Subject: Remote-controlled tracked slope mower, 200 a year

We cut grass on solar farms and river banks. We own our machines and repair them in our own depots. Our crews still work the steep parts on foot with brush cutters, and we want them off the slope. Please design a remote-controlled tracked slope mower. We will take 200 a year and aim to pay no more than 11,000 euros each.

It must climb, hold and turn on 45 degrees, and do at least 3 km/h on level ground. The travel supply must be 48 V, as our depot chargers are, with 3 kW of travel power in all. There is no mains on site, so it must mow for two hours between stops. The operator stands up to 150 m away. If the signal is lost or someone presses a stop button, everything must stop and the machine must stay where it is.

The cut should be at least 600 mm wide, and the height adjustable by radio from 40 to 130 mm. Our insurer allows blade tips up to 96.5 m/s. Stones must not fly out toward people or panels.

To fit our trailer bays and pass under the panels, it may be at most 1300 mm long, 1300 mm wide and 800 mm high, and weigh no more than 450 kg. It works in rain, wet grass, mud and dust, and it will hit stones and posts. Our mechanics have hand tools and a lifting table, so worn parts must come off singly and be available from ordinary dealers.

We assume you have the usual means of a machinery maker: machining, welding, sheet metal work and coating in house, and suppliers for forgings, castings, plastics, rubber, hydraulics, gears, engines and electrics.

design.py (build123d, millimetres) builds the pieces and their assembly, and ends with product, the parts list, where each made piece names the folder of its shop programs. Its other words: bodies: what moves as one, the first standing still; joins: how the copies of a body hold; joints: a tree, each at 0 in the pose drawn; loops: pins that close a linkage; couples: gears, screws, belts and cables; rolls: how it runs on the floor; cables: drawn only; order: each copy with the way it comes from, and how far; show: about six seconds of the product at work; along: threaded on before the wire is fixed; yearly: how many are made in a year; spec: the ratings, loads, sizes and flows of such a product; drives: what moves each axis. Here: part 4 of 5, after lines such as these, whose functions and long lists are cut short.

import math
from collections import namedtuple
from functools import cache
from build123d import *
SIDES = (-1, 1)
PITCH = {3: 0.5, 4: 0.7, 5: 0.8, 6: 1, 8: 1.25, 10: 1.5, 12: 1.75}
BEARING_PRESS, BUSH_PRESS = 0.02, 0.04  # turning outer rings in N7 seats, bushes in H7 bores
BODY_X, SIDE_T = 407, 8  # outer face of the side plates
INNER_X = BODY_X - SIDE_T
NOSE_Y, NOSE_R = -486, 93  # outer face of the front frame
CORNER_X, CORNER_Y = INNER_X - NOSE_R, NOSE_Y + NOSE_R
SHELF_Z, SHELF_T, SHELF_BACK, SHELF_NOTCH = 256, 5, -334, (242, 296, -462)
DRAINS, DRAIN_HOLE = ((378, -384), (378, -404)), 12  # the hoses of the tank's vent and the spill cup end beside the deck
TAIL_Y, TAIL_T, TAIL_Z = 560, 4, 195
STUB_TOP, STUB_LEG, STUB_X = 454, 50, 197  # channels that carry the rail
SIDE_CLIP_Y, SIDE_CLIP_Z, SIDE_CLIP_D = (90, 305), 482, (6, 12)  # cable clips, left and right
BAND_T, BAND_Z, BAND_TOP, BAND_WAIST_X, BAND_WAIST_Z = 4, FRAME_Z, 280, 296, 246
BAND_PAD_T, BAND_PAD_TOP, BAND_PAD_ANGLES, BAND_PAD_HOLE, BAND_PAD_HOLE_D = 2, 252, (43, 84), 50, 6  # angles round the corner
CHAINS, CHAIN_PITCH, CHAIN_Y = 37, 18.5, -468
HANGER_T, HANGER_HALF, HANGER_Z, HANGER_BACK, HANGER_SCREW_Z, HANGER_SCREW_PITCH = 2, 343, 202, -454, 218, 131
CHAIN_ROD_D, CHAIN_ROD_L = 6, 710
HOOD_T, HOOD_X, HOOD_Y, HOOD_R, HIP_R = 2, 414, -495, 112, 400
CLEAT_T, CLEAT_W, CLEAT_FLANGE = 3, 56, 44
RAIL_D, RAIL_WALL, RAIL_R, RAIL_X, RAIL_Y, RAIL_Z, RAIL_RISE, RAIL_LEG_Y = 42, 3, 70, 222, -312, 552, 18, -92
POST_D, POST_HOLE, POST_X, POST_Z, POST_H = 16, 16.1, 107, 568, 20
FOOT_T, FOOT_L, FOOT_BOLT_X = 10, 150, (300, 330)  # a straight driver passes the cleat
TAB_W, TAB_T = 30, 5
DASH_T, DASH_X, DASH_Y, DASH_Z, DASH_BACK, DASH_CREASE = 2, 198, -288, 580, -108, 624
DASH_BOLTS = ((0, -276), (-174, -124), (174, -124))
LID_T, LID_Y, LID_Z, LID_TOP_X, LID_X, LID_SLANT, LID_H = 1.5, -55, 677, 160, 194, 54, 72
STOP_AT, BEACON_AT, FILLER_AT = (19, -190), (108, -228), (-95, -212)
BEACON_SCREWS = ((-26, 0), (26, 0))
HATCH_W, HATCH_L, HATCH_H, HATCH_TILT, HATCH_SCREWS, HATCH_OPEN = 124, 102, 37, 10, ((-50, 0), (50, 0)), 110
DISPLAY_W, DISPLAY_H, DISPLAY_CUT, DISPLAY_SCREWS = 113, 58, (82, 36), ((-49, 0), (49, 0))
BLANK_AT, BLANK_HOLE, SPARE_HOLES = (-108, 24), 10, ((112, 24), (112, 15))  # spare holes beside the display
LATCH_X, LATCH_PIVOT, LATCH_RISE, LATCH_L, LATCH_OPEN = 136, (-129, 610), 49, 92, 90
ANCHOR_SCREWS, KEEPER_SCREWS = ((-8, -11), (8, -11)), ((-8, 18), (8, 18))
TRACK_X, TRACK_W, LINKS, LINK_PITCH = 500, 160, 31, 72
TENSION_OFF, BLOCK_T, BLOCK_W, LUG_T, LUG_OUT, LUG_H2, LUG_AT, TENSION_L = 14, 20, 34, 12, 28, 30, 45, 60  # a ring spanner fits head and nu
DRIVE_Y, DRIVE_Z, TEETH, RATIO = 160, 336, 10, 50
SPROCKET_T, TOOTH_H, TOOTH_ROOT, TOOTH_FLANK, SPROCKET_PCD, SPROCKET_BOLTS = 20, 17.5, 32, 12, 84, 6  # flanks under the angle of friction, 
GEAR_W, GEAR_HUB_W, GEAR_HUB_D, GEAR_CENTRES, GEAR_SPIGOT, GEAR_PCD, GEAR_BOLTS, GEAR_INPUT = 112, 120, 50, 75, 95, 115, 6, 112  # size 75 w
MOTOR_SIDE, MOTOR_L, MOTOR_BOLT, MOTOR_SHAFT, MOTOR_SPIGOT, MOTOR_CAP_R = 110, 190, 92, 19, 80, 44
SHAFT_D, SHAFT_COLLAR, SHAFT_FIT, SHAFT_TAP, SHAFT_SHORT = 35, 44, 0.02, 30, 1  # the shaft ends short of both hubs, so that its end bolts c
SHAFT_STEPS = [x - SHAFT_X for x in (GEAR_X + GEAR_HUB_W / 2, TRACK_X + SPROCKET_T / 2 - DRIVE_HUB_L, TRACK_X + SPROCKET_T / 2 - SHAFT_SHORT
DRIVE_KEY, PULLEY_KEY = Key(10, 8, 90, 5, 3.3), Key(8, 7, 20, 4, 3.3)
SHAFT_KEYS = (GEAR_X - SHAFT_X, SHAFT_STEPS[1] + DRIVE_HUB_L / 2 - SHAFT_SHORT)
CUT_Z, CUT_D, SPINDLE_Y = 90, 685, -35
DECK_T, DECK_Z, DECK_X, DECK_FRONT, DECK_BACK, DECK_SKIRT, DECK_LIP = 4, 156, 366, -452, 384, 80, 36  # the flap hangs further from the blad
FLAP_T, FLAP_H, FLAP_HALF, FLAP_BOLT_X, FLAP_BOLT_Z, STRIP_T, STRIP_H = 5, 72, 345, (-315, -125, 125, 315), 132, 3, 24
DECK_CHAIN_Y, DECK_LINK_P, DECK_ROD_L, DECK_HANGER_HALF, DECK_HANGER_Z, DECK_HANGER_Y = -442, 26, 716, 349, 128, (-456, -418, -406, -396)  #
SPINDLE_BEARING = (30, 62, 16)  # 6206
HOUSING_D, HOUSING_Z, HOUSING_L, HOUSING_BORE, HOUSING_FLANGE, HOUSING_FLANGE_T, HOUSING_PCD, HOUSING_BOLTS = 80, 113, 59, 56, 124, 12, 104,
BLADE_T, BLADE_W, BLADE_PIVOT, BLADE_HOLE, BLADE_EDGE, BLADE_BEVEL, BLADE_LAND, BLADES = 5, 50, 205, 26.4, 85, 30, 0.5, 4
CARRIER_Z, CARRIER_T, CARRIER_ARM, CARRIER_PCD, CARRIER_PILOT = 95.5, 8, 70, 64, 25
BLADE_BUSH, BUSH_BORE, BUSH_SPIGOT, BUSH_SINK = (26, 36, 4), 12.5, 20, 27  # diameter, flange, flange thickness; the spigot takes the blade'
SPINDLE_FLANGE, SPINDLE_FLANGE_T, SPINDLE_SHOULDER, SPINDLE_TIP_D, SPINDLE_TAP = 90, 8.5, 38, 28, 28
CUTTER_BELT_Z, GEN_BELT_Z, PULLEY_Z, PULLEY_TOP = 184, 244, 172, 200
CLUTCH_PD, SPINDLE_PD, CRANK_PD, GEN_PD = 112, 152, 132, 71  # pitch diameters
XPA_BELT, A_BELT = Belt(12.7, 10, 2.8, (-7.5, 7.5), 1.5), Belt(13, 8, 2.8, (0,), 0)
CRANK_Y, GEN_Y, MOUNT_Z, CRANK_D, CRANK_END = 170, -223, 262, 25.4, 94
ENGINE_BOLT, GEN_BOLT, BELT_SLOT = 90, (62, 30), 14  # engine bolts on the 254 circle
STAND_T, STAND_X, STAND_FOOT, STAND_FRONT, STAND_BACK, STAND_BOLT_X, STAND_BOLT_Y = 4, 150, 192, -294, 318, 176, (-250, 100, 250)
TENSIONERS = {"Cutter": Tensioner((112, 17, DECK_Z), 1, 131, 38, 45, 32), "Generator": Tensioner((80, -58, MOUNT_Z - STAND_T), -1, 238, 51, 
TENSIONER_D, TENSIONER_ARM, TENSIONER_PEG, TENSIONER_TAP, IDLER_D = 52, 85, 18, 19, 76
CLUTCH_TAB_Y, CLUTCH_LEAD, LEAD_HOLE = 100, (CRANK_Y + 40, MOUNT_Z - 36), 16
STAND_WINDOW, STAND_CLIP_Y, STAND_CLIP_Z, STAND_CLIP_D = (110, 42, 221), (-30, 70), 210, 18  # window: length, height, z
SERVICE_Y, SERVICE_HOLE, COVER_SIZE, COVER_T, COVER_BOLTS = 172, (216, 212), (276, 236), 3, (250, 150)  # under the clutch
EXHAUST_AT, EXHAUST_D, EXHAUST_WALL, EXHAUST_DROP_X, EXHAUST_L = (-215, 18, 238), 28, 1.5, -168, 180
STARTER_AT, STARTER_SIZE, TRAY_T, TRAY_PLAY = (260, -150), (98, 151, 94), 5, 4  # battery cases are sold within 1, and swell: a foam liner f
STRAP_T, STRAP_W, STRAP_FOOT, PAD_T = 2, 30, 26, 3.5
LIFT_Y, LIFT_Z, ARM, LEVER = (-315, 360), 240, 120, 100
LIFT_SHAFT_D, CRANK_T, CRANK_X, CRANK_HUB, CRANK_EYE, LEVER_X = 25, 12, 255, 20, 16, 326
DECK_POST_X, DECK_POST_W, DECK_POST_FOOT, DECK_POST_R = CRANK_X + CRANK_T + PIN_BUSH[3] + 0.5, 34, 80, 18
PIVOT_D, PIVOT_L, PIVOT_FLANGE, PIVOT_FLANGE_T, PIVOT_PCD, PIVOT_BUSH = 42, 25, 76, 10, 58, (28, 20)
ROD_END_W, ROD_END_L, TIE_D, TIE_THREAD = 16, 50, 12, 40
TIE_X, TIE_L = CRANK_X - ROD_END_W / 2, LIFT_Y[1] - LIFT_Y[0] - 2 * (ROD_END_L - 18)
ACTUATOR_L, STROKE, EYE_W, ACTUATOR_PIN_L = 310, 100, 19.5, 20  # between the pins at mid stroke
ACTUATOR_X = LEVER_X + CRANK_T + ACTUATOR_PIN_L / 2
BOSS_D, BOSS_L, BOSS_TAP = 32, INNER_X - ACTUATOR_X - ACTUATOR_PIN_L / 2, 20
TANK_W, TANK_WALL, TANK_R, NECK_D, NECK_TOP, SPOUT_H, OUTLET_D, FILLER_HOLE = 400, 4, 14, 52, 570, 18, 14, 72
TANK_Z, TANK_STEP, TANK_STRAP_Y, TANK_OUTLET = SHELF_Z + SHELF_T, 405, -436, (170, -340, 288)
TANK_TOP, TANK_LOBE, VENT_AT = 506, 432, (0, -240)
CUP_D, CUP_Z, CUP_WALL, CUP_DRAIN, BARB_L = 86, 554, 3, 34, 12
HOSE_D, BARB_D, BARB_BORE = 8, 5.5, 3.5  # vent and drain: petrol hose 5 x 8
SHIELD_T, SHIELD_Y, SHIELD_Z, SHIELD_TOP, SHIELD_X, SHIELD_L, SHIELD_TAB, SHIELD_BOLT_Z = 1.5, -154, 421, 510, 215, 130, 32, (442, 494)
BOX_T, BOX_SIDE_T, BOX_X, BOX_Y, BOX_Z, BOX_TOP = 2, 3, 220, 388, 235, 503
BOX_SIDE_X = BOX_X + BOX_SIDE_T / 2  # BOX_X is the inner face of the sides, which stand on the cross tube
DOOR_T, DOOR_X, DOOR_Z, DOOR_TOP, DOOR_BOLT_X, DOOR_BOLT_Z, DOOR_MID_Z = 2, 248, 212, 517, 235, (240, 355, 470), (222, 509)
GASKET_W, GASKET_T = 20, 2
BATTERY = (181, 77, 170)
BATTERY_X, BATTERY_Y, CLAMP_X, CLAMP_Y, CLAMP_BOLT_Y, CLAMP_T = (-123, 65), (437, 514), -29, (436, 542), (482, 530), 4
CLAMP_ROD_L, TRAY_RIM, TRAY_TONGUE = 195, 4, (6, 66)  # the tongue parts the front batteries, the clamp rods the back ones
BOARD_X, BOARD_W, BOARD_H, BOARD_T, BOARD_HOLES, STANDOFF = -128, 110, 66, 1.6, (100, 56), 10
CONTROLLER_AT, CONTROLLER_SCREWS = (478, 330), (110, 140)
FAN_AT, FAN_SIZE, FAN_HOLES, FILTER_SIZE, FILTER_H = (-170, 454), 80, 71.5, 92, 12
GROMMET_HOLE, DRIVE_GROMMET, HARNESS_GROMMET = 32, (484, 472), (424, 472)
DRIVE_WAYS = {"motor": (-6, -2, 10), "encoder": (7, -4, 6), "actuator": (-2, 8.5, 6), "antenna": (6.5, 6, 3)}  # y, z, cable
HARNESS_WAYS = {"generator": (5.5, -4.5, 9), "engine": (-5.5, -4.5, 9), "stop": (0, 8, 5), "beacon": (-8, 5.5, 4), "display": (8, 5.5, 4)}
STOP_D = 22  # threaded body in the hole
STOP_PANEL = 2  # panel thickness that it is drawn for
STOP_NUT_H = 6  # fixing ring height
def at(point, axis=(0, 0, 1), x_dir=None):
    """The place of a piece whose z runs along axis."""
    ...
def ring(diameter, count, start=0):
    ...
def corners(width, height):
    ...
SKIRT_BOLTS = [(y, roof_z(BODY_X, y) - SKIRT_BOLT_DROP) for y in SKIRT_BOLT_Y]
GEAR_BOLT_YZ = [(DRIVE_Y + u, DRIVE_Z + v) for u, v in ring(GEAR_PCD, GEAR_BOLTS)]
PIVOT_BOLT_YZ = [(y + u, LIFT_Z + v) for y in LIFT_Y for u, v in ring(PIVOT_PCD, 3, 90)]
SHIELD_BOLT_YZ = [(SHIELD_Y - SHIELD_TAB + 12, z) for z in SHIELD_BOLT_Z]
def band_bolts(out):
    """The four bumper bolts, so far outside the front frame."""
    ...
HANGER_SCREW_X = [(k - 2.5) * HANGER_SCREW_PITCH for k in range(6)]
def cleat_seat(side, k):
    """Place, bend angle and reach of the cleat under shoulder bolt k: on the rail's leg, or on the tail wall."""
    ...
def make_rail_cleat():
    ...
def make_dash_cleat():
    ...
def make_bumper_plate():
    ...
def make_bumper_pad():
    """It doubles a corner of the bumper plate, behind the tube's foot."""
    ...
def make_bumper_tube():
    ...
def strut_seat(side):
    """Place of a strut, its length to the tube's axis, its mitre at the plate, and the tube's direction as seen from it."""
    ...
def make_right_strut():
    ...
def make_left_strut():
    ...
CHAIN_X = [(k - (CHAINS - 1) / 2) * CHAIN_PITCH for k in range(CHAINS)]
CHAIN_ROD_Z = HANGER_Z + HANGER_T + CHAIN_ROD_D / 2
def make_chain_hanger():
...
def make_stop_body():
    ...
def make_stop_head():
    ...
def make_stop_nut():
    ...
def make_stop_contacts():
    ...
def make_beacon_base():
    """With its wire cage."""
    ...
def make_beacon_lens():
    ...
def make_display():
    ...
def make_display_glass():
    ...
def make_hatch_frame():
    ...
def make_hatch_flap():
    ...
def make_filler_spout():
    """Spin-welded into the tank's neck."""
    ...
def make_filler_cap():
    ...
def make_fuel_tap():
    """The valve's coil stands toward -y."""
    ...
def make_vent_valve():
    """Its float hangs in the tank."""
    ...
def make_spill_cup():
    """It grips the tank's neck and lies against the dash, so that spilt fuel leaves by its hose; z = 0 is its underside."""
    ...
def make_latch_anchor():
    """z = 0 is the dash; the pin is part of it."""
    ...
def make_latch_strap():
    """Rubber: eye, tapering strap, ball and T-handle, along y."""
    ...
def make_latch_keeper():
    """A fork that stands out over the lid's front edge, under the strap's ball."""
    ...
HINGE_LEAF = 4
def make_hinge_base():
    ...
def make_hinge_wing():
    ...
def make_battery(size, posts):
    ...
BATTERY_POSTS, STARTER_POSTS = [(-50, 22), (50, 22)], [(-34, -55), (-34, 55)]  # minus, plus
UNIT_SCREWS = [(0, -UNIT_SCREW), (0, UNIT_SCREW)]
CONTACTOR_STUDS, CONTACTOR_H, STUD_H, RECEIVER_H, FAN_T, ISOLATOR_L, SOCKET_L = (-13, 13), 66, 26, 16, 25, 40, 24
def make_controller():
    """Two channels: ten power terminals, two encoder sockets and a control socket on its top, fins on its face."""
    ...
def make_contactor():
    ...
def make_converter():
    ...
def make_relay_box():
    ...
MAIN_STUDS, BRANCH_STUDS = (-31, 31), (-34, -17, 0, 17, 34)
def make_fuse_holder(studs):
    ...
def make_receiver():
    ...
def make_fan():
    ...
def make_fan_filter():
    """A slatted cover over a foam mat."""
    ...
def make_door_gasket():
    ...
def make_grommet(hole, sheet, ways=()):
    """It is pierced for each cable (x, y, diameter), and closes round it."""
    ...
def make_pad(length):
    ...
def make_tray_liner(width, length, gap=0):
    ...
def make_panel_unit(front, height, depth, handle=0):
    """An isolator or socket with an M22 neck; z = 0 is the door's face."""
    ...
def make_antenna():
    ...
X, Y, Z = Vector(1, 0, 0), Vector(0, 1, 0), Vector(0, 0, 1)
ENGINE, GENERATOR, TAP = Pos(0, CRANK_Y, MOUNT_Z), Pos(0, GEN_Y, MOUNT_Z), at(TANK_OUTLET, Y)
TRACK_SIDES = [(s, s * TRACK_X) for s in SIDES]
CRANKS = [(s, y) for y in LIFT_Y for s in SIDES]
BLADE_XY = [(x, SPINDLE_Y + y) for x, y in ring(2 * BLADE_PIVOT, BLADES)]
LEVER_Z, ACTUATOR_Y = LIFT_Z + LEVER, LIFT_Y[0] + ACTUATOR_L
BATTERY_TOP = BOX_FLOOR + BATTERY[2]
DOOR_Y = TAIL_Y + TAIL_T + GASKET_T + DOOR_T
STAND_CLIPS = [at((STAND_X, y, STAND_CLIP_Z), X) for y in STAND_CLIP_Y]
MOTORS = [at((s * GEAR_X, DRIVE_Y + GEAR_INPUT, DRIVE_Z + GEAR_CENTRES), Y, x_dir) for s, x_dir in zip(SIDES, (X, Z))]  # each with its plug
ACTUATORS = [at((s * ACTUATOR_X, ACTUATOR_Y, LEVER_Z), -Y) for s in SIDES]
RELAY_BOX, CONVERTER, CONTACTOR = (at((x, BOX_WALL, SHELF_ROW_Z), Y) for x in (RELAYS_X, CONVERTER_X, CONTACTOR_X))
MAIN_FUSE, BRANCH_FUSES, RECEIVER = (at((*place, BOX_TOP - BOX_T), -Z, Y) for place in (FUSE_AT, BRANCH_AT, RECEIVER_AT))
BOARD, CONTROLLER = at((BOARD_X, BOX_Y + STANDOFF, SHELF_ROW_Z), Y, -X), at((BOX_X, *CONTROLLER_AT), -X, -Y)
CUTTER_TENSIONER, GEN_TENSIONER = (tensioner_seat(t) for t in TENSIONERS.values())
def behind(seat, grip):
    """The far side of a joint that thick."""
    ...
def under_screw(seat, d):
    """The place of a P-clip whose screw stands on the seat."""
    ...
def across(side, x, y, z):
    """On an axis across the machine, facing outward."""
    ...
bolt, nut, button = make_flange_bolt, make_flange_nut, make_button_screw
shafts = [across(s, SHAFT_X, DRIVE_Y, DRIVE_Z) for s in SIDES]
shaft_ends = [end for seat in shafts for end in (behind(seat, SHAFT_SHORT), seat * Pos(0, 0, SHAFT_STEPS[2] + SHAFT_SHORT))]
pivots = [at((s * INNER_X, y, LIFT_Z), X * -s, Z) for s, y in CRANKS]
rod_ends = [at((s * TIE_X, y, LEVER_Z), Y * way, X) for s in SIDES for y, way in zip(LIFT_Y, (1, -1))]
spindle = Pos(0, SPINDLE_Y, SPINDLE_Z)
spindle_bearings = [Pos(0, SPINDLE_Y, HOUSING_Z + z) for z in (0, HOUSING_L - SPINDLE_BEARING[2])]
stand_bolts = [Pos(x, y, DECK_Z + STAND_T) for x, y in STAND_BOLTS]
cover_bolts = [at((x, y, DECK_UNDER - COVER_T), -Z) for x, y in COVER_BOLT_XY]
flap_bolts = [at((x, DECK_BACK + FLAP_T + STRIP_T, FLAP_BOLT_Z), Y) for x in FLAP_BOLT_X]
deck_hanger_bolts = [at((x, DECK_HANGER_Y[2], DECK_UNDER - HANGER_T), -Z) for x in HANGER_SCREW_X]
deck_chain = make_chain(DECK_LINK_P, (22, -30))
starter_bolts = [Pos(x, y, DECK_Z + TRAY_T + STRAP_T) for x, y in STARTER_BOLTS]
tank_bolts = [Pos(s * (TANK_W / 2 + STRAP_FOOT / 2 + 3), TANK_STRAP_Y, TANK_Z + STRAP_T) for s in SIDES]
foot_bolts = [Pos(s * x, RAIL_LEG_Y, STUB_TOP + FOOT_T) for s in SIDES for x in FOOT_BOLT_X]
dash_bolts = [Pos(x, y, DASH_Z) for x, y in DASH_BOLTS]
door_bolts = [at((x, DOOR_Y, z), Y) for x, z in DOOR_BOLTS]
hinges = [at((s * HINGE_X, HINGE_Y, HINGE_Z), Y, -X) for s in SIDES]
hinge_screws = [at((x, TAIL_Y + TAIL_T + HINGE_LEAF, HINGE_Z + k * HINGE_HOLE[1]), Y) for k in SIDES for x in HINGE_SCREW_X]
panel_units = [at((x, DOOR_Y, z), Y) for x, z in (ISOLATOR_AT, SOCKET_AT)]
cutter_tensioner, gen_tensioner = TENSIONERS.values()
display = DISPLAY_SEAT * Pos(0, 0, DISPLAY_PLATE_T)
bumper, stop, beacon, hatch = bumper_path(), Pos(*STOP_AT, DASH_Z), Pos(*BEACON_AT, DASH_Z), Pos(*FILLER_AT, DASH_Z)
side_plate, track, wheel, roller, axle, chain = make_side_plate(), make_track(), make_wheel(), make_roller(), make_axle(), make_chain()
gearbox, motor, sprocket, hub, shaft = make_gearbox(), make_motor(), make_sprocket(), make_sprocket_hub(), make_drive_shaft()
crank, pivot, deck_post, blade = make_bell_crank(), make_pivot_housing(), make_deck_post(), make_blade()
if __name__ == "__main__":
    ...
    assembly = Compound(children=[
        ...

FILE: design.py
        *[seat * make_worm() for seat in MOTORS],  # Worm
        *[across(s, BODY_X, y, z) * bolt(8, 20) for s in SIDES for y, z in GEAR_BOLT_YZ],  # Gearbox bolt
        *[seat * motor for seat in MOTORS],  # Track motor
        *[seat * make_motor_rotor() for seat in MOTORS],  # Track motor rotor
        *[seat * Pos(u, v, 12) * bolt(8, 25) for seat in MOTORS for u, v in corners(MOTOR_BOLT, MOTOR_BOLT)],  # Motor bolt
        *[seat * shaft for seat in shafts],  # Drive shaft
        *[seat * Pos(SHAFT_D / 2 - DRIVE_KEY.seat, 0, z) * make_key(DRIVE_KEY) for seat in shafts for z in SHAFT_KEYS],  # Drive key
        *[seat * make_sleeve(*END_WASHER) for seat in shaft_ends],  # Drive washer
        *[seat * Pos(0, 0, END_WASHER[2]) * bolt(12, 30) for seat in shaft_ends],  # Drive bolt
        *[seat * Pos(0, 0, SHAFT_STEPS[1]) * hub for seat in shafts],  # Sprocket hub
        *[at((x, DRIVE_Y, DRIVE_Z), X) * sprocket for _, x in TRACK_SIDES],  # Sprocket
        *[across(s, TRACK_X + SPROCKET_T / 2, DRIVE_Y + u, DRIVE_Z + v) * bolt(10, 30) for s in SIDES for u, v in ring(SPROCKET_PCD, SPROCKET_BOLTS, 30)],  # Sprocket bolt
        # deck lift
        *[at((0, y, LIFT_Z), X) * make_lift_shaft() for y in LIFT_Y],  # Lift shaft
        *[Pos(s * (CRANK_X + CRANK_T / 2), y, LIFT_Z) * crank for s, y in CRANKS],  # Bell crank
        *[Pos(s * (LEVER_X + CRANK_T / 2), LIFT_Y[0], LIFT_Z) * make_actuator_lever() for s in SIDES],  # Actuator lever
        *[seat * pivot for seat in pivots],  # Pivot housing
        *[seat * Pos(0, 0, PIVOT_L - PIVOT_BUSH[1]) * make_sleeve(LIFT_SHAFT_D + 0.08, PIVOT_BUSH[0] + BUSH_PRESS, PIVOT_BUSH[1]) for seat in pivots],  # Pivot bush
        *[across(s, BODY_X, y, z) * bolt(8, 16) for s in SIDES for y, z in PIVOT_BOLT_YZ],  # Pivot bolt
        *[across(s, CRANK_X + CRANK_T, y - ARM, LIFT_Z) * make_pin_bush() for s, y in CRANKS],  # Crank bush
        *[at((s * DECK_POST_X, y - ARM, LIFT_Z), X * -s) * make_shoulder_screw(16, 16) for s, y in CRANKS],  # Deck pin
        *[at((s * TIE_X, sum(LIFT_Y) / 2, LEVER_Z), Y) * make_tie_rod() for s in SIDES],  # Tie rod
        *[seat * make_rod_end() for seat in rod_ends],  # Rod end
        *[seat * Rot(0, 90, 0) * make_rod_end_ball() for seat in rod_ends],  # Rod end ball
        *[seat * Pos(0, 0, ROD_END_L) * make_nut(12) for seat in rod_ends],  # Tie rod nut
        *[at((s * (CRANK_X - ROD_END_W), y, LEVER_Z), X * -s) * make_hex_bolt(12, 30) for s in SIDES for y in LIFT_Y],  # Rod end bolt, thread lock
        *[seat * make_actuator_body() for seat in ACTUATORS],  # Lift actuator
        *[at((s * ACTUATOR_X, LIFT_Y[0], LEVER_Z), -Y) * make_actuator_rod() for s in SIDES],  # Lift actuator rod
        *[at((s * (INNER_X - BOSS_L), ACTUATOR_Y, LEVER_Z), X * -s) * make_shoulder_screw(ACTUATOR_PIN_L, 16) for s in SIDES],  # Actuator base pin
        *[across(s, LEVER_X + CRANK_T, LIFT_Y[0], LEVER_Z) * make_shoulder_screw(ACTUATOR_PIN_L, 16) for s in SIDES],  # Actuator rod pin
        # deck and cutter
        Pos() * make_deck(),  # Deck-1
        Pos(0, SPINDLE_Y, 0) * make_deck_ring(),  # Deck ring-1
        *[at((s * DECK_POST_X, y - ARM, DECK_Z), Z, X * s) * deck_post for s, y in CRANKS],  # Deck post
        *[at((x, y, DECK_UNDER), -Z) * bolt(10, 20) for x, y in DECK_POST_XY],  # Deck post bolt
        Pos(0, SERVICE_Y, DECK_UNDER - COVER_T) * make_service_cover(),  # Service cover-1
        *[seat * bolt(6, 12) for seat in cover_bolts],  # Cover bolt
        *[behind(seat, COVER_T + DECK_T) * make_clinch_nut() for seat in cover_bolts],  # Cover nut
        Pos(0, DECK_BACK, FLAP_BOLT_Z) * make_debris_flap(),  # Debris flap-1
        Pos(0, DECK_BACK + FLAP_T, FLAP_BOLT_Z) * make_flap_strip(),  # Flap strip-1
        *[seat * bolt(6, 16) for seat in flap_bolts],  # Flap bolt
        *[behind(seat, STRIP_T + FLAP_T + DECK_T) * make_clinch_nut() for seat in flap_bolts],  # Flap nut
        Pos() * make_deck_hanger(),  # Deck hanger-1
        *[seat * bolt(6, 12) for seat in deck_hanger_bolts],  # Deck hanger bolt
        *[behind(seat, HANGER_T + DECK_T) * make_clinch_nut() for seat in deck_hanger_bolts],  # Deck hanger nut
        at((DECK_ROD_L / 2, DECK_CHAIN_Y, DECK_ROD_Z), X) * rod(CHAIN_ROD_D, -DECK_ROD_L, 0),  # Deck chain rod-1
        *[across(s, DECK_HANGER_HALF, DECK_CHAIN_Y, DECK_ROD_Z) * make_lock_nut(6) for s in SIDES],  # Deck rod nut
        *[Pos(x, DECK_CHAIN_Y, DECK_ROD_Z + CHAIN_ROD_D / 2 + 0.05) * deck_chain for x in DECK_CHAIN_X],  # Deck chain
        Pos(0, SPINDLE_Y, HOUSING_Z) * make_spindle_housing(),  # Spindle housing-1
        *[Pos(x, y, DECK_Z) * bolt(8, 16) for x, y in HOUSING_BOLT_XY],  # Housing bolt
        *[seat * make_inner_ring(SPINDLE_BEARING) for seat in spindle_bearings],  # Spindle bearing inner ring
        *[seat * make_outer_ring(SPINDLE_BEARING) for seat in spindle_bearings],  # Spindle bearing outer ring
        Pos(0, SPINDLE_Y, HOUSING_Z + SPINDLE_BEARING[2]) * make_spindle_spacer(),  # Spindle spacer-1
        spindle * make_spindle(),  # Spindle-1
        spindle * Pos(SPINDLE_TIP_D / 2 - PULLEY_KEY.seat, 0, SPINDLE_KEY) * make_key(PULLEY_KEY),  # Spindle key-1
        Pos(0, SPINDLE_Y, CUTTER_BELT_Z) * make_pulley(SPINDLE_PD, XPA_BELT, SPINDLE_TIP_D, (PULLEY_Z - CUTTER_BELT_Z, PULLEY_TOP - CUTTER_BELT_Z), (PULLEY_KEY.width, PULLEY_KEY.way)),  # Spindle pulley-1
        Pos(0, SPINDLE_Y, PULLEY_TOP) * make_sleeve(*HEAVY_WASHER),  # Spindle washer-1
        Pos(0, SPINDLE_Y, PULLEY_TOP + HEAVY_WASHER[2]) * bolt(12, 25),  # Spindle bolt-1
        Pos(0, SPINDLE_Y, CARRIER_Z) * make_blade_carrier(),  # Blade carrier-1
        *[at((x, SPINDLE_Y + y, CARRIER_Z), -Z) * bolt(8, 16) for x, y in ring(CARRIER_PCD, 4)],  # Carrier bolt
        *[Pos(x, y, CUT_Z + 0.1) * Rot(0, 0, 360 * k / BLADES) * blade for k, (x, y) in enumerate(BLADE_XY)],  # Blade
        *[Pos(x, y, CUT_Z) * make_blade_bush() for x, y in BLADE_XY],  # Blade bush
        *[at((x, y, CUT_Z - BLADE_BUSH[2] + 0.05), -Z) * make_blade_bolt() for x, y in BLADE_XY],  # Blade bolt
        *[Pos(x, y, SPINDLE_Z) * make_sleeve(*HEAVY_WASHER) for x, y in BLADE_XY],  # Blade washer
        *[Pos(x, y, SPINDLE_Z + HEAVY_WASHER[2]) * make_lock_nut(12) for x, y in BLADE_XY],  # Blade nut
        Pos() * make_engine_stand(),  # Engine stand-1
        across(1, STAND_X - STAND_T / 2, *CLUTCH_LEAD) * make_grommet(LEAD_HOLE, STAND_T, [(0, 0, 8)]),  # Stand grommet-1
        *[under_screw(seat, STAND_CLIP_D) * make_clip_band(STAND_CLIP_D) for seat in STAND_CLIPS],  # Stand clip
        *[under_screw(seat, STAND_CLIP_D) * make_clip_liner(STAND_CLIP_D) for seat in STAND_CLIPS],  # Stand clip liner
        *[seat * Pos(0, 0, CLIP_LEGS[STAND_CLIP_D]) * make_cap_screw(6, 16, 10, 5) for seat in STAND_CLIPS],  # Stand clip screw
        *[behind(seat, STAND_T) * nut(6) for seat in STAND_CLIPS],  # Stand clip nut
        *[seat * bolt(8, 20) for seat in stand_bolts],  # Stand bolt
        *[behind(seat, STAND_T + DECK_T) * nut(8) for seat in stand_bolts],  # Stand nut
        ENGINE * make_engine(),  # Engine-1
        ENGINE * make_engine_cowl(),  # Engine cowl-1
        ENGINE * make_muffler(),  # Muffler-1
        at(EXHAUST_AT, -X) * make_tail_pipe(),  # Tail pipe-1
        ENGINE * make_crankshaft(),  # Crankshaft-1
        *[at((x, y, MOUNT_Z - STAND_T), -Z) * bolt(10, 25) for x, y in ENGINE_BOLT_XY],  # Engine bolt
        Pos(0, CRANK_Y, GEN_BELT_Z) * make_pulley(CRANK_PD, A_BELT, CRANK_D, (CLUTCH_TOP - GEN_BELT_Z, MOUNT_Z - 7 - GEN_BELT_Z), (CRANK_KEY_W, 3)),  # Crank pulley-1
        Pos(0, CRANK_Y, 0) * make_clutch_field(),  # Clutch field-1
        Pos(0, CRANK_Y, 0) * make_clutch_rotor(),  # Clutch rotor-1
        at((0, CRANK_Y, CLUTCH_BOTTOM), -Z) * make_crank_bolt(),  # Crank bolt-1
        GENERATOR * make_generator(),  # Generator-1
        GENERATOR * make_generator_rotor(),  # Generator rotor-1
        *[at((x, y, MOUNT_Z - STAND_T), -Z) * bolt(8, 16) for x, y in GEN_BOLT_XY],  # Generator bolt
        Pos(0, 0, CUTTER_BELT_Z) * make_v_belt(XPA_BELT, (SPINDLE_Y, SPINDLE_PD), (CRANK_Y, CLUTCH_PD), cutter_tensioner),  # Cutter belt-1
        Pos(0, 0, GEN_BELT_Z) * make_v_belt(A_BELT, (GEN_Y, GEN_PD), (CRANK_Y, CRANK_PD), gen_tensioner),  # Generator belt-1
        CUTTER_TENSIONER * make_tensioner_base(cutter_tensioner),  # Cutter tensioner-1
        CUTTER_TENSIONER * make_tensioner_arm(cutter_tensioner),  # Cutter tensioner arm-1
        CUTTER_TENSIONER * Pos(TENSIONER_ARM, 0, 0) * make_idler(cutter_tensioner),  # Cutter idler-1
        GEN_TENSIONER * make_tensioner_base(gen_tensioner),  # Generator tensioner-1
        GEN_TENSIONER * make_tensioner_arm(gen_tensioner),  # Generator tensioner arm-1
        GEN_TENSIONER * Pos(TENSIONER_ARM, 0, 0) * make_idler(gen_tensioner),  # Generator idler-1
        *[behind(seat, t) * bolt(10, 20) for seat, t in ((CUTTER_TENSIONER, DECK_T), (GEN_TENSIONER, STAND_T))],  # Tensioner bolt
        Pos(*STARTER_AT, DECK_Z) * make_battery(STARTER_SIZE, STARTER_POSTS),  # Starter battery-1
        Pos(*STARTER_AT, DECK_Z) * make_starter_tray(),  # Starter tray-1
        Pos(*STARTER_AT, DECK_Z) * make_tray_liner(*STARTER_SIZE[:2]),  # Starter liner-1
        Pos(*STRAP_AT, DECK_Z + TRAY_T) * Rot(0, 0, 90) * make_battery_strap(),  # Battery strap-1
        Pos(*STRAP_AT, DECK_Z + STARTER_SIZE[2]) * make_pad(STARTER_SIZE[1] - 10),  # Battery pad-1
        *[seat * bolt(6, 16) for seat in starter_bolts],  # Battery strap bolt
        *[behind(seat, STRAP_T + TRAY_T + DECK_T) * make_clinch_nut() for seat in starter_bolts],  # Battery strap nut
        # fuel
        Pos() * make_tank(),  # Fuel tank-1
        TAP * make_fuel_tap(),  # Fuel tap-1
        Pos(*VENT_AT, TANK_TOP) * make_vent_valve(),  # Vent valve-1
        Pos(*FILLER_AT, CUP_Z) * make_spill_cup(),  # Spill cup-1
        *[Pos(x, y, SHELF_Z + SHELF_T / 2) * make_grommet(DRAIN_HOLE, SHELF_T, [(0, 0, HOSE_D)]) for x, y in DRAINS],  # Hose grommet
        Pos(*FILLER_AT, NECK_TOP) * make_filler_spout(),  # Filler spout-1
        Pos(*FILLER_AT, NECK_TOP + SPOUT_H) * make_filler_cap(),  # Filler cap-1
        Pos(0, TANK_STRAP_Y, TANK_Z) * make_tank_strap(),  # Tank strap-1
        Pos(0, TANK_STRAP_Y, TANK_STEP) * Rot(0, 0, 90) * make_pad(TANK_W - 40),  # Tank pad-1
        *[seat * bolt(6, 12) for seat in tank_bolts],  # Tank bolt
        *[behind(seat, STRAP_T + SHELF_T) * make_clinch_nut() for seat in tank_bolts],  # Tank nut
        Pos() * make_heat_shield(),  # Heat shield-1
        *[at((s * (INNER_X - SHIELD_T), y, z), X * -s) * bolt(6, 12) for s in SIDES for y, z in SHIELD_BOLT_YZ],  # Shield bolt
        # electrical box
        Pos() * make_box_shell(),  # Box shell-1
        Pos(-BOX_SIDE_X, 0, 0) * make_plain_side(),  # Box plain side-1
        Pos(BOX_SIDE_X, 0, 0) * make_controller_side(),  # Box controller side-1
        *[at((s * BOX_SIDE_X, *DRIVE_GROMMET), X) * make_grommet(GROMMET_HOLE, BOX_SIDE_T, list(DRIVE_WAYS.values())) for s in SIDES],  # Grommet
        across(1, BOX_SIDE_X, *HARNESS_GROMMET) * make_grommet(GROMMET_HOLE, BOX_SIDE_T, list(HARNESS_WAYS.values())),  # Harness grommet-1
        *[at((x, BOX_Y, z), Y) * make_sleeve(3, 4.2, STANDOFF) for x, z in BOARD_POSTS],  # Board standoff
        BOARD * make_control_board(),  # Control board-1
        *[at((x, BOX_Y + STANDOFF + BOARD_T, z), Y) * button(3, 8) for x, z in BOARD_POSTS],  # Board screw
        RELAY_BOX * make_relay_box(),  # Relay box-1
        CONVERTER * make_converter(),  # Converter-1
        CONTACTOR * make_contactor(),  # Contactor-1
        *[at((x, BOX_Y, z), -Y) * button(5, 10) for x, z in WALL_SCREWS],  # Wall unit screw, thread lock
        MAIN_FUSE * make_fuse_holder(MAIN_STUDS),  # Main fuse-1
        BRANCH_FUSES * make_fuse_holder(BRANCH_STUDS),  # Branch fuses-1
        RECEIVER * make_receiver(),  # Receiver-1
        *[Pos(x, y, BOX_TOP) * button(5, 10) for x, y in TOP_SCREWS],  # Top unit screw
        CONTROLLER * make_controller(),  # Motor controller-1
        *[across(1, BOX_X + BOX_SIDE_T, y, z) * button(5, 10) for y, z in CONTROLLER_YZ],  # Controller screw, thread lock
        Pos(sum(BATTERY_X) / 2, sum(BATTERY_Y) / 2, BOX_FLOOR) * make_battery_tray(),  # Battery tray-1
        Pos(sum(BATTERY_X) / 2, sum(BATTERY_Y) / 2, BOX_FLOOR) * make_tray_liner(*PACK, TRAY_TONGUE[0]),  # Battery liner-1
        *[Pos(x, y, BOX_FLOOR) * Rot(0, 0, 180 * row) * make_battery(BATTERY, BATTERY_POSTS) for row, y in enumerate(BATTERY_Y) for x in BATTERY_X],  # Battery
        Pos(CLAMP_X, sum(CLAMP_Y) / 2, BATTERY_TOP) * make_battery_clamp(),  # Battery clamp-1
        *[Pos(CLAMP_X, y, BOX_Z - 6 + CLAMP_ROD_L) * rod(6, -CLAMP_ROD_L, 0) for y in CLAMP_BOLT_Y],  # Clamp rod
        *[Pos(CLAMP_X, y, BATTERY_TOP + CLAMP_T) * make_lock_nut(6) for y in CLAMP_BOLT_Y],  # Clamp top nut
        *[at((CLAMP_X, y, BOX_Z), -Z) * make_clinch_nut() for y in CLAMP_BOLT_Y],  # Clamp nut
        Pos(0, TAIL_Y + TAIL_T, 0) * make_door_gasket(),  # Door gasket-1
        Pos(0, DOOR_Y - DOOR_T, 0) * make_door(),  # Door-1
        at((FAN_AT[0], DOOR_Y - DOOR_T, FAN_AT[1]), -Y) * make_fan(),  # Box fan-1
        at((FAN_AT[0], DOOR_Y, FAN_AT[1]), Y) * make_fan_filter(),  # Air filter-1
        *[at((x, DOOR_Y + FILTER_H, z), Y) * button(4, 25) for x, z in FAN_SCREWS],  # Fan screw
        *[seat * bolt(6, 12) for seat in door_bolts],  # Door bolt
        *[behind(seat, DOOR_T + GASKET_T + TAIL_T) * make_clinch_nut() for seat in door_bolts],  # Door nut
        panel_units[0] * make_panel_unit(54, 6, ISOLATOR_L, 10),  # Isolator-1
        panel_units[1] * make_panel_unit(32, 10, SOCKET_L),  # Charging socket-1
        *[behind(seat, DOOR_T) * make_sleeve(22, 32, 6) for seat in panel_units],  # Panel nut
        # rail, hood and dash
        Pos() * make_rail_tube(),  # Rail tube-1
        Pos() * make_grip_tube(),  # Grip tube-1
        *[Pos(s * POST_X, RAIL_Y, POST_Z) * make_rail_post() for s in SIDES],  # Rail post
        *[at((s * RAIL_X, RAIL_LEG_Y, STUB_TOP), Z, X * s) * make_rail_foot() for s in SIDES],  # Rail foot
        *[seat * bolt(8, 25) for seat in foot_bolts],  # Rail bolt
        *[behind(seat, FOOT_T + STAND_T) * make_weld_nut() for seat in foot_bolts],  # Rail nut
        hood_bolt_seats(HOOD_T)[0] * make_hood_tab(),  # Hood tab-1
        at((*DASH_BOLTS[0], DASH_Z - DASH_T), Z, -X) * make_dash_tab(),  # Dash tab-1
        *[at((x, y, DASH_Z - DASH_T), Z, X * -s) * make_dash_cleat() for s, (x, y) in zip(SIDES, DASH_BOLTS[1:])],  # Dash cleat
        *[cleat_seat(s, 0)[0] * make_rail_cleat() for s in SIDES],  # Rail cleat
        Pos() * make_left_shoulder(),  # Left shoulder-1
        Pos() * make_right_shoulder(),  # Right shoulder-1
        *[seat * bolt(8, 16) for seat in shoulder_bolt_seats()],  # Shoulder bolt
        *[behind(seat, HOOD_T + CLEAT_T) * make_weld_nut() for seat in shoulder_bolt_seats()],  # Shoulder nut
        *[across(s, BODY_X + HOOD_T, y, z) * bolt(6, 12) for s in SIDES for y, z in SKIRT_BOLTS],  # Skirt bolt
        *[antenna_seat(s) * make_antenna() for s in SIDES],  # Antenna
        *[behind(antenna_seat(s), HOOD_T) * make_sleeve(12, 19, 5) for s in SIDES],  # Antenna nut
        Pos() * make_hood(),  # Hood-1
        hood_bolt_seats()[0] * bolt(8, 16),  # Hood centre bolt-1
        *[seat * make_sleeve(8.4, 24, WASHER_T) for seat in hood_bolt_seats()[1:]],  # Hood washer
        *[seat * make_hex_bolt(8, 16) for seat in hood_bolt_seats(-WASHER_T)[1:]],  # Hood bolt, thread lock
        *[behind(seat, HOOD_T + t) * make_weld_nut() for seat, t in zip(hood_bolt_seats(), [TAB_T] + 4 * [HOOD_T])],  # Hood nut
        Pos() * make_dash(),  # Dash-1
        *[seat * bolt(8, 16) for seat in dash_bolts],  # Dash bolt
        *[behind(seat, DASH_T + t) * make_weld_nut() for seat, t in zip(dash_bolts, (TAB_T, CLEAT_T, CLEAT_T))],  # Dash nut
        stop * make_stop_guard(),  # Stop button guard-1
        stop * Pos(0, 0, GUARD_T) * make_stop_body(),  # Emergency stop button-1
        stop * Pos(0, 0, GUARD_T) * make_stop_head(),  # Emergency stop head-1
        stop * make_stop_nut(),  # Emergency stop nut-1
        stop * Pos(0, 0, GUARD_T) * make_stop_contacts(),  # Emergency stop contacts-1
        beacon * make_beacon_base(),  # Beacon base-1
        beacon * make_beacon_lens(),  # Beacon lens-1
        hatch * make_hatch_frame(),  # Filler hatch-1
        hatch * make_hatch_flap(),  # Filler flap-1

        *[behind(seat * Pos(u, v), DASH_T) * button(5, 10) for seat, screws in ((beacon, BEACON_SCREWS), (hatch, HATCH_SCREWS)) for u, v in screws],  # Dash unit screw
        DISPLAY_SEAT * make_display_plate(),  # Display plate-1
        display * make_display(),  # Display-1
        display * make_display_glass(),  # Display glass-1
        DISPLAY_SEAT * Pos(*BLANK_AT, -DASH_T / 2) * make_grommet(BLANK_HOLE, DASH_T),  # Blanking plug-1
        *[behind(DISPLAY_SEAT * Pos(u, v), DASH_T) * button(4, 8) for u, v in DISPLAY_SCREWS],  # Display screw
        *[seat * make_latch_anchor() for seat in ANCHOR_SEATS],  # Latch anchor
        *[behind(seat * Pos(u, v), DASH_T) * button(4, 8) for seat in ANCHOR_SEATS for u, v in ANCHOR_SCREWS],  # Anchor screw, thread lock
        *[Pos(s * LATCH_X, *LATCH_PIVOT) * Rot(LATCH_RISE, 0, 0) * make_latch_strap() for s in SIDES],  # Latch strap
        # lid
        Pos() * make_lid(),  # Lid-1
        Pos(0, TAIL_Y, 0) * make_lid_end(),  # Lid end-1
        *[seat * make_latch_keeper() for seat in KEEPER_SEATS],  # Latch keeper
        *[behind(seat * Pos(u, v), LID_T) * button(4, 6) for seat in KEEPER_SEATS for u, v in KEEPER_SCREWS],  # Keeper screw, thread lock
        *[seat * make_hinge_base() for seat in hinges],  # Lid hinge base
        *[seat * make_hinge_wing() for seat in hinges],  # Lid hinge wing
        *[seat * button(6, 12) for seat in hinge_screws],  # Hinge screw
        *[behind(seat, HINGE_LEAF + TAIL_T) * make_clinch_nut() for seat in hinge_screws],  # Hinge nut
        # bumper and chain curtain
        Pos() * make_bumper_plate(),  # Bumper plate-1
        *[at((s * CORNER_X, CORNER_Y, (BAND_Z + BAND_PAD_TOP) / 2), Z * s, X * s) * make_bumper_pad() for s in SIDES],  # Bumper pad
        Pos() * make_bumper_tube(),  # Bumper tube-1
        strut_seat(-1)[0] * make_left_strut(),  # Left strut-1
        strut_seat(1)[0] * make_right_strut(),  # Right strut-1
        *[at(end, end - knee) * make_tube_cap() for end, knee in (bumper[:2], bumper[:1:-1])],  # Bumper cap
        *[seat * bolt(8, 16) for seat in band_bolts(BAND_T)],  # Bumper bolt
        Pos() * make_chain_hanger(),  # Chain hanger-1
        *[at((x, NOSE_Y - HANGER_T, HANGER_SCREW_Z), -Y) * button(5, 10) for x in HANGER_SCREW_X],  # Hanger screw, thread lock
        at((CHAIN_ROD_L / 2, CHAIN_Y, CHAIN_ROD_Z), X) * rod(CHAIN_ROD_D, -CHAIN_ROD_L, 0),  # Chain rod-1
        *[across(s, HANGER_HALF, CHAIN_Y, CHAIN_ROD_Z) * make_lock_nut(6) for s in SIDES],  # Chain rod nut
        *[Pos(x, CHAIN_Y, CHAIN_ROD_Z + CHAIN_ROD_D / 2 + 0.05) * chain for x in CHAIN_X],  # Chain
    ])


# ---------------------------------------------------------------- product

BLACK, LIME, ZINC = "#202022 paint", "#b4d60e paint", "zinc steel"
S235, S355, DC01, C45, WEAR = "mild steel S235", "structural steel S355", "steel DC01", "steel C45", "wear steel 450 HB"
NAMES = ("left", "right")


def copies(name, count, part=0):
    """The names of count copies; part counts such runs: 0 for the left side, 1 for the right."""
    return [f"{name}-{part * count + k + 1}" for k in range(count)]


def one(*names, part=0):
    return [f"{name}-{part + 1}" for name in names]


def made(material, finish, *names):
    return {name: {"folder": name.lower().replace(" ", "_"), "material": material, "finish": finish} for name in names}


def thread(d, start, end, male=False, pitch=None):
    return {"male": male, "d": d, "pitch": pitch or PITCH[d], "from": list(start), "to": list(end)}


def tapped(d, places, depth, z=0):
    return [thread(d, (u, v, z), (u, v, z + depth)) for u, v in places]


def unit(name, material, finish, grams, threads=()):
    return {"bought": name, "material": material, "finish": finish, "grams": grams, **({"threads": list(threads)} if threads else {})}


def standard(size, *names):
    return {name: {"bought": size, "finish": ZINC} for name in names}


def flange_bolts(d, length, *names):
    grams, lock = round(0.0062 * d * d * length + 0.017 * d ** 3, 1), "thread lock" if d > 6 else "nylon patch"
    return {name: unit(f"hex flange bolt M{d} x {length}, class 8.8, zinc plated, DIN 6921, with {lock}", "steel, class 8.8", ZINC, grams, [thread(d, (0, 0, 0), (0, 0, -length), True)]) for name in names}


def flange_nuts(d, *names):
    return {name: unit(f"serrated hex flange nut M{d}, class 8, zinc plated, DIN 6923", "steel, class 8", ZINC, round(0.012 * d ** 3, 1), tapped(d, [(0, 0)], FLANGE_NUT[d][1])) for name in names}


def p_clip(d, band, band_grams, liner, liner_grams):
    name = f"P-clip {d} mm, band {CLIPS[d].width} wide, rubber-lined steel, M{CLIPS[d].screw}"
    return {band: unit(name, "zinc steel", ZINC, band_grams), liner: {**unit(name, "rubber", "black rubber", liner_grams), "flexible": True}}


def shoulder_screws(length, *names):
    return {name: unit(f"shoulder screw 12 x {length}, M10, ISO 7379, 12.9, with thread lock", "steel, class 12.9", "blackened steel", 38, [thread(10, (0, 0, -2), (0, 0, -16), True)]) for name in names}


GEARBOX = "worm gearbox size 75, 50:1, 210 N m continuous and 420 N m for short times, hollow shaft 35, 5 kN radial, oil-filled with lip seals"
MOTOR = "brushless motor 48 V 1500 W, 4.8 N m at 3000 rpm, 3900 rpm at light load, with encoder, Hall sensors and spring brake 6 N m"
PETROL = "vertical-shaft petrol engine 608 cc, 16 hp, 11.8 kW, 38 N m, 3600 rpm, with 12 V starter, 30 A fuse in the battery's lead to the harness socket, pulse fuel pump, throttle servo, speed sensor and spark-arresting muffler"
CLUTCH = "electromagnetic blade clutch and brake 12 V 50 W, 110 N m, with pulley 112, two grooves SPA"
ALTERNATOR = "permanent-magnet generator 56 V 2500 W with rectifier, pulley 71, section A, and a regulator that holds the charge to 6 A by a battery sensor"
ACTUATOR = "electric linear actuator 12 V, 2500 N, 7 mm/s, stroke 100, self-locking, with end switches and potentiometer"
ROD_END = "female rod end M12, bore 12, 19 kN"
CUTTER_SPRING, GEN_SPRING = (f"rotary belt tensioner with spring, {torque} N m, and flat idler {IDLER_D} x {t.width} on sealed bearings" for torque, t in zip((18, 8), TENSIONERS.values()))
BEARING_6204, BEARING_6206 = "sealed ball bearing 6204-2RS, 20 x 47 x 14", "sealed ball bearing 6206-2RS, 30 x 62 x 16"
STOP, BEACON, DISPLAY = "emergency stop button 22 mm, 40 mm head, twist release, 2 NC", "amber LED beacon 12 V 5 W with wire cage", "LCD status display 12 V 1 W, serial, IP65"
FILLER, HATCH, LATCH, HINGE = "spin-weld filler spout 52 x 3 with sealed fuel cap and inward vacuum valve", "fuel filler hatch with flap, finger lip and over-centre spring, opening 110 degrees", "rubber T-handle draw latch", "torque hinge 7 N m with a stop at 100 degrees"

pieces = {
    **made(S355, BLACK, "Side plate", "Bell crank", "Actuator lever", "Blade carrier", "Lift shaft"),
    **made(S235, BLACK, "Front frame", "Shelf", "Tank stop", "Curtain bar", "Tail wall", "Cross tube", "Rail bracket", "Actuator boss", "Tail cleat", "Left track beam", "Right track beam", "Beam bracket",
           "Deck", "Deck ring", "Deck post", "Service cover", "Flap strip", "Engine stand", "Starter tray", "Battery tray", "Battery clamp", "Lid end", "Bumper plate", "Bumper pad", "Bumper tube", "Left strut", "Right strut"),
    **made(DC01, BLACK, "Nose wall", "Hood", "Left shoulder", "Right shoulder", "Dash", "Display plate", "Lid", "Chain hanger", "Deck hanger", "Box shell", "Box plain side", "Box controller side", "Door", "Tank strap", "Battery strap"),
    **made(S235, LIME, "Rail tube", "Grip tube", "Rail post", "Rail foot", "Hood tab", "Dash tab", "Dash cleat", "Rail cleat"),
    **made(DC01, LIME, "Vent mesh"),
    **made(S235, ZINC, "Tension block", "Wheel spacer"),
    "Tension lug": {"folder": "tension_lug", "material": S235, "finish": BLACK, "threads": tapped(10, [(0, 0)], LUG_T)},
    "Tie rod": {"folder": "tie_rod", "material": S235, "finish": ZINC, "threads": [thread(TIE_D, (0, 0, s * TIE_L / 2), (0, 0, s * (TIE_L / 2 - TIE_THREAD)), True) for s in SIDES]},
    **made(C45, ZINC, "Axle", "Drive shaft", "Sprocket hub", "Spindle", "Spindle housing", "Spindle spacer", "Blade bush", "Pivot housing"),
    **made(WEAR, BLACK, "Sprocket", "Blade"),
    **made("stainless steel 304", "stainless steel", "Tail pipe"),
    **made("galvanised steel DX51D", ZINC, "Heat shield"),
    **made("ductile iron", BLACK, "Wheel", "Roller"),
    **made("rubber EPDM", "black rubber", "Debris flap"),
    **made("FR4", "green", "Control board"),
    **made("HDPE", "black plastic", "Fuel tank"),
    "Track": unit(f"rubber track {TRACK_W} x {LINK_PITCH} x {LINKS}, endless, with steel cords and links", "rubber NR", "black rubber", 16500),
    "Gearbox": unit(GEARBOX, "aluminium", BLACK, 5600, [thread(8, (s * GEAR_W / 2, u, v), (s * (GEAR_W / 2 - 14), u, v)) for s in SIDES for u, v in ring(GEAR_PCD, GEAR_BOLTS)]
                    + [thread(8, (u, GEAR_INPUT, v), (u, GEAR_INPUT - GEAR_FLANGE_T, v)) for u, v in MOTOR_BOLT_XZ]),
    "Worm wheel": unit(GEARBOX, "bronze on iron", "bright steel", 2500),
    "Worm": unit(GEARBOX, "hardened steel", "bright steel", 900),
    "Track motor": unit(MOTOR, "aluminium", BLACK, 6400),
    "Track motor rotor": unit(MOTOR, "steel", "bright steel", 2600),
    **{name: unit(f"parallel key {key.width} x {key.height} x {key.length}, DIN 6885 A", "steel C45", "bright steel", grams) for name, key, grams in (("Drive key", DRIVE_KEY, 55), ("Spindle key", PULLEY_KEY, 8))},
    "Drive washer": unit("extra large washer M12, 13.5 x 44 x 4, ISO 7094", "steel", ZINC, 43),
    "Pivot bush": unit("wrapped plain bush 25 x 28 x 20, bronze with PTFE", "bronze", "bronze", 20),
    "Crank bush": unit("flanged sintered bronze bush 12 x 18 x 12", "sintered bronze", "bronze", 15),
    "Rod end": unit(ROD_END, "zinc steel", ZINC, 81, tapped(12, [(0, 0)], 22, ROD_END_L - 22)),
    "Rod end ball": unit(ROD_END, "bearing steel", "chrome", 26),
    "Lift actuator": unit(ACTUATOR, "aluminium", "aluminium", 1400),
    "Lift actuator rod": unit(ACTUATOR, "stainless steel 304", "stainless steel", 300),
    "Wheel bearing inner ring": unit(BEARING_6204, "bearing steel 100Cr6", "bright steel", 36),
    "Wheel bearing outer ring": unit(BEARING_6204, "bearing steel 100Cr6", "bright steel", 70),
    "Spindle bearing inner ring": unit(BEARING_6206, "bearing steel 100Cr6", "bright steel", 70),
    "Spindle bearing outer ring": unit(BEARING_6206, "bearing steel 100Cr6", "bright steel", 130),
    "Spindle pulley": unit("V-pulley 152, two grooves SPA, bore 28 with keyway", "cast iron", "blackened steel", 2000),
    "Crank pulley": unit("V-pulley 132, section A, bore 25.4 with keyway", "cast iron", "blackened steel", 1000),
    **{name: unit("hardened heavy washer M12, 13 x 35 x 5, DIN 6340", "hardened steel", "blackened steel", 32) for name in ("Spindle washer", "Blade washer")},
    "Hood washer": unit("large washer M8, 8.4 x 24 x 2, ISO 7093", "steel", ZINC, 6),
    "Engine": unit(PETROL, "aluminium", "aluminium", 25500, tapped(10, corners(2 * ENGINE_BOLT, 2 * ENGINE_BOLT), 24)),
    "Engine cowl": unit(PETROL, "PA6-GF30", "black plastic", 2200),
    "Muffler": unit(PETROL, "steel", "blackened steel", 2300),
    "Crankshaft": unit(PETROL, "steel", "bright steel", 12000, [thread(11.11, (0, 0, -CRANK_END), (0, 0, 36 - CRANK_END), pitch=1.27)]),
    "Crank bolt": unit("hexagon bolt 7/16-20 UNF x 32 with captive washer, grade 8, with thread lock", "steel, class 10.9", ZINC, 55, [thread(11.11, (0, 0, 0), (0, 0, -32), True, 1.27)]),
    "Clutch field": unit(CLUTCH, "steel", ZINC, 1400),
    "Clutch rotor": unit(CLUTCH, "steel", ZINC, 3100),
    "Generator": unit(ALTERNATOR, "aluminium", "aluminium", 4200, tapped(8, corners(2 * GEN_BOLT[0], 2 * GEN_BOLT[1]), 14)),
    "Generator rotor": unit(ALTERNATOR, "steel", "bright steel", 2300),
    "Cutter belt": unit("banded cogged V-belt 2 x XPA 857, aramid cord", "rubber CR", "black rubber", 230),
    "Generator belt": unit("cogged V-belt AX43, 13 x 8", "rubber CR", "black rubber", 118),
    "Cutter tensioner": unit(CUTTER_SPRING, "aluminium", "aluminium", 380, tapped(10, [(0, 0)], TENSIONER_TAP)),
    "Cutter tensioner arm": unit(CUTTER_SPRING, "steel", ZINC, 330),
    "Cutter idler": unit(CUTTER_SPRING, "steel", ZINC, 380),
    "Generator tensioner": unit(GEN_SPRING, "aluminium", "aluminium", 220, tapped(10, [(0, 0)], TENSIONER_TAP)),
    "Generator tensioner arm": unit(GEN_SPRING, "steel", ZINC, 310),
    "Generator idler": unit(GEN_SPRING, "steel", ZINC, 260),
    "Starter battery": unit("sealed lead-acid starter battery 12 V 12 Ah, with terminal boots", "ABS", "black plastic", 3800),
    "Battery": unit("sealed lead-acid battery 12 V 20 Ah, with terminal boots", "ABS", "black plastic", 6800),
    "Fuel tap": unit("tank outlet with weighted pick-up hose, strainer, NBR bush, 6 mm hose barb with clip and shut-off valve 12 V 4 W, closed when dead", "acetal (POM)", "black plastic", 110),  # the hose in the tank follows the fuel on a slope
    "Vent valve": unit("roll-over tank vent valve with float, NBR bush and 5 mm hose barb", "acetal (POM)", "black plastic", 18),
    "Spill cup": unit("filler spill cup for a 52 neck, with 5 mm drain barb", "rubber NBR", "black rubber", 45),
    "Filler spout": unit(FILLER, "HDPE", "black plastic", 20, [thread(NECK_D, (0, 0, SPOUT_H - 8), (0, 0, SPOUT_H), True, 3)]),
    "Filler cap": unit(FILLER, "HDPE", "black plastic", 30, [thread(NECK_D, (0, 0, -8), (0, 0, 0), pitch=3)]),
    **{name: unit(f"sealing grommet for a 32 hole, pierced for {len(ways)} cables", "rubber EPDM", "black rubber", 6) for name, ways in (("Grommet", DRIVE_WAYS), ("Harness grommet", HARNESS_WAYS))},
    "Door gasket": unit("self-adhesive closed-cell foam strip 20 x 3, squeezed to 2", "EPDM foam", "black rubber", 14),
    "Air filter": unit("filter for an 80 fan, with foam mat and slatted cover, IP54", "ABS", "black plastic", 35),
    "Hose grommet": unit("rubber grommet for a 12 hole", "rubber NBR", "black rubber", 1),
    "Stand grommet": unit("rubber grommet for a 16 hole", "rubber EPDM", "black rubber", 2),
    "Blanking plug": unit("blind rubber grommet for a 10 hole", "rubber EPDM", "black rubber", 1),
    **{name: unit("self-adhesive foam strip 30 x 5, squeezed to 3.5", "EPDM foam", "black rubber", grams) for name, grams in (("Battery pad", 3), ("Tank pad", 8))},
    **{name: unit("self-adhesive foam strip 5 x 3, squeezed to 2", "EPDM foam", "black rubber", grams) for name, grams in (("Starter liner", 1), ("Battery liner", 2))},
    **p_clip(SIDE_CLIP_D[0], "Left cable clip", 4.4, "Left clip liner", 0.7),
    **p_clip(SIDE_CLIP_D[1], "Right cable clip", 5.9, "Right clip liner", 1.3),
    **p_clip(STAND_CLIP_D, "Stand clip", 12.4, "Stand clip liner", 2.5),
    "Edge trim": unit("self-adhesive edge strip 10 x 2", "rubber EPDM", "black rubber", 25),
    "Relay box": unit("relay box, six fused relays 12 V 30 A with coil diodes and keyed sockets", "PA6", "black plastic", 260, tapped(5, UNIT_SCREWS, 10)),
    "Converter": unit("DC converter 48 V to 13.8 V, 30 A, 400 W", "aluminium", "aluminium", 320, tapped(5, UNIT_SCREWS, 10)),
    "Contactor": unit("DC contactor 48 V 150 A, coil 12 V 3 W", "PA6-GF30", "black plastic", 400, tapped(5, UNIT_SCREWS, 10)),
    "Main fuse": unit("bolt-down fuse 125 A 80 V with holder and battery sensor for current and temperature", "PA6-GF30", "black plastic", 110, tapped(5, UNIT_SCREWS, 10)),
    "Branch fuses": unit("three-way fuse block 80 V: 60 A and 10 A on one bus, 15 A on its own", "PA6-GF30", "black plastic", 130, tapped(5, UNIT_SCREWS, 10)),
    "Receiver": unit("radio receiver 2.4 GHz, 12 V, SBUS, with fail-safe relay and two antenna sockets", "ABS", "black plastic", 40, tapped(5, UNIT_SCREWS, 10)),
    "Antenna": unit("panel antenna 2.4 GHz with M12 stud", "ASA", "black plastic", 30, [thread(12, (0, 0, 0), (0, 0, -12), True, 1)]),
    "Antenna nut": unit("panel nut M12 x 1", "brass", "nickel", 5, [thread(12, (0, 0, 0), (0, 0, 5), pitch=1)]),
    "Motor controller": unit("two-channel brushless motor controller 48 V, 2 x 80 A peak, with current limit, ramps, brake outputs and encoder inputs", "aluminium", BLACK, 1900, tapped(5, corners(*CONTROLLER_SCREWS), 10)),
    "Box fan": unit("fan 80 x 25, 12 V 2 W, with threaded inserts", "PBT-GF30", "black plastic", 85, tapped(4, corners(FAN_HOLES, FAN_HOLES), 25)),
    "Isolator": unit("two-pole battery isolator switch 60 V 200 A", "PA6-GF30", "red plastic", 150, [thread(22, (0, 0, 0), (0, 0, -40), True, 1.5)]),
    "Charging socket": unit("charging socket 60 V 10 A with cap", "PA6", "black plastic", 35, [thread(22, (0, 0, 0), (0, 0, -24), True, 1.5)]),
    "Panel nut": unit("panel nut M22 x 1.5", "PA6", "black plastic", 4, [thread(22, (0, 0, 0), (0, 0, 6), pitch=1.5)]),
    "Stop button guard": unit("guard for a 22 mm stop button", "PC", "#f2c800 plastic", 28),
    "Emergency stop button": unit(STOP, "pa6", "#f2c800 plastic", 14, [thread(STOP_D, (0, 0, -13), (0, 0, -0.5), True, 1.5)]),
    "Emergency stop head": unit(STOP, "pa6", "red plastic", 14),
    "Emergency stop nut": unit(STOP, "pa6", "grey plastic", 4, [thread(STOP_D, (0, 0, -STOP_PANEL - STOP_NUT_H), (0, 0, -STOP_PANEL), pitch=1.5)]),
    "Emergency stop contacts": unit(STOP, "pa6", "grey plastic", 28),
    "Beacon base": unit(BEACON, "ASA", "black plastic", 160, tapped(5, BEACON_SCREWS, 10)),
    "Beacon lens": unit(BEACON, "PC", "#ff7400 plastic", 60),
    "Display": unit(DISPLAY, "ASA", "#6c747c plastic", 70, tapped(4, DISPLAY_SCREWS, 4.8)),
    "Display glass": unit(DISPLAY, "glass", "#14160f plastic", 8),
    "Filler hatch": unit(HATCH, "ASA", "black plastic", 120, tapped(5, HATCH_SCREWS, 10)),
    "Filler flap": unit(HATCH, "ASA", "black plastic", 45),
    "Latch anchor": unit(LATCH, "steel", BLACK, 35, tapped(4, ANCHOR_SCREWS, 6.5)),
    "Latch strap": unit(LATCH, "rubber EPDM", "black rubber", 25),
    "Latch keeper": unit("keeper for a T-handle draw latch", "steel", BLACK, 25, tapped(4, KEEPER_SCREWS, 5)),
    "Lid hinge base": unit(HINGE, "zinc", BLACK, 70),
    "Lid hinge wing": unit(HINGE, "zinc", BLACK, 45),
    "Bumper cap": unit("domed weld-on cap for a 30 x 2 tube", "mild steel", BLACK, 15),
    "Chain": unit("long-link chain 3 x 32, three links and an end link, zinc-plated", "mild steel", ZINC, 16),
    "Deck chain": unit("long-link chain 3 x 26, two links and an end link, zinc-plated", "mild steel", ZINC, 10),
    "Mesh stud": unit("weld stud M5 x 10, ISO 13918", "mild steel", BLACK, 2, [thread(5, (0, 0, 1.5), (0, 0, 10), True)]),
    **{name: unit("hexagon weld nut M8, DIN 929", "mild steel", "bright steel", 6, tapped(8, [(0, 0)], WELD_NUT[8][2] + 0.9, -0.9)) for name in ("Rail nut", "Shoulder nut", "Hood nut", "Dash nut")},
    "Beam nut": unit("hexagon weld nut M10, DIN 929", "mild steel", "bright steel", 10, tapped(10, [(0, 0)], WELD_NUT[10][2] + 0.9, -0.9)),
    "Idler bolt": unit("hexagon bolt M12 x 45, class 8.8, zinc plated, ISO 4017, with thread lock", "steel, class 8.8", ZINC, 54, [thread(12, (0, 0, 0), (0, 0, -45), True)]),
    **flange_bolts(6, 12, "Cover bolt", "Deck hanger bolt", "Tank bolt", "Door bolt", "Skirt bolt", "Shield bolt"),
    **flange_bolts(6, 16, "Flap bolt", "Battery strap bolt"),
    **flange_bolts(8, 16, "Carrier bolt", "Pivot bolt", "Housing bolt", "Generator bolt", "Shoulder bolt", "Hood centre bolt", "Dash bolt", "Bumper bolt"),
    **flange_bolts(8, 20, "Gearbox bolt", "Stand bolt"),
    **flange_bolts(8, 25, "Motor bolt", "Rail bolt"),
    **flange_bolts(10, 20, "Deck post bolt", "Tensioner bolt"),
    **flange_bolts(10, 25, "Beam bolt", "Engine bolt"),
    **flange_bolts(10, 30, "Sprocket bolt"),
    **flange_bolts(12, 25, "Roller bolt", "Spindle bolt"),
    **flange_bolts(12, 30, "Drive bolt"),
    **flange_nuts(5, "Mesh nut"),
    **flange_nuts(6, "Stand clip nut"),
    **flange_nuts(8, "Stand nut"),
    **shoulder_screws(16, "Deck pin"),
    **shoulder_screws(ACTUATOR_PIN_L, "Actuator base pin", "Actuator rod pin"),
    **standard("CLINCH M6", "Cover nut", "Deck hanger nut", "Flap nut", "Battery strap nut", "Tank nut", "Clamp nut", "Door nut", "Hinge nut"),
    **standard(f"STANDOFF M3x{STANDOFF}", "Board standoff"),
    **standard(f"ISO4017 M10x{TENSION_L}", "Tension screw"),
    **standard("ISO4017 M12x30", "Rod end bolt, thread lock"),
    **standard("ISO10642 M12x40", "Blade bolt"),
    **standard("ISO4017 M8x16", "Hood bolt, thread lock"),
    **standard(f"ROD M6x{CLAMP_ROD_L}", "Clamp rod"),
    **standard("ISO7040 M6", "Chain rod nut", "Deck rod nut", "Clamp top nut"),
    **standard("ISO4032 M10", "Tension lock nut"),
    **standard("ISO4032 M12", "Tie rod nut"),
    **standard("ISO7040 M12", "Blade nut"),
    **standard(f"ROD M6x{CHAIN_ROD_L}", "Chain rod"),
    **standard(f"ROD M6x{DECK_ROD_L}", "Deck chain rod"),
    **standard("ISO7380 M3x8", "Board screw"),
    **standard("ISO7380 M4x6", "Keeper screw, thread lock"),
    **standard("ISO7380 M4x8", "Display screw", "Anchor screw, thread lock"),
    **standard("ISO7380 M4x25", "Fan screw"),
    **standard("ISO7380 M5x10", "Wall unit screw, thread lock", "Top unit screw", "Controller screw, thread lock", "Dash unit screw", "Hanger screw, thread lock", "Clip screw, thread lock"),
    **standard("ISO4762 M6x16", "Stand clip screw"),
    **standard("ISO7380 M6x12", "Hinge screw"),
}

WHEEL_NAMES = [f"{side} {name}" for side in NAMES for name in ("front idler", "front roller", "rear roller", "rear idler")]
WHEEL_COPIES = [name for k in (0, 1) for name in (f"Wheel-{2 * k + 1}", *copies("Roller", 2, k), f"Wheel-{2 * k + 2}")]
bodies = {
    "frame": copies("Side plate", 2),  # with all that no other body takes; the tracks run round, and the chains swing on their rod
    **{f"{side} sprocket": one("Drive shaft", "Sprocket hub", "Sprocket", "Worm wheel", part=k) + copies("Drive key", 2, k) + copies("Drive washer", 2, k) + copies("Drive bolt", 2, k) + copies("Sprocket bolt", SPROCKET_BOLTS, k) for k, side in enumerate(NAMES)},
    **{f"{side} rotor": one("Track motor rotor", "Worm", part=k) for k, side in enumerate(NAMES)},
    **{name: [WHEEL_COPIES[k]] + copies("Wheel bearing outer ring", 2, k) for k, name in enumerate(WHEEL_NAMES)},
    **{name: one("Lift shaft", part=k) + copies("Bell crank", 2, k) + copies("Crank bush", 2, k) + one("Rod end ball", "Rod end bolt, thread lock", part=k) + one("Rod end ball", "Rod end bolt, thread lock", part=k + 2)
       + (copies("Actuator lever", 2) + copies("Actuator rod pin", 2)) * (1 - k) for k, name in enumerate(("front lift shaft", "rear lift shaft"))},
    **{f"{side} tie rod": one("Tie rod", part=k) + copies("Rod end", 2, k) + copies("Tie rod nut", 2, k) for k, side in enumerate(NAMES)},
    **{f"{side} actuator": one("Lift actuator", part=k) for k, side in enumerate(NAMES)},
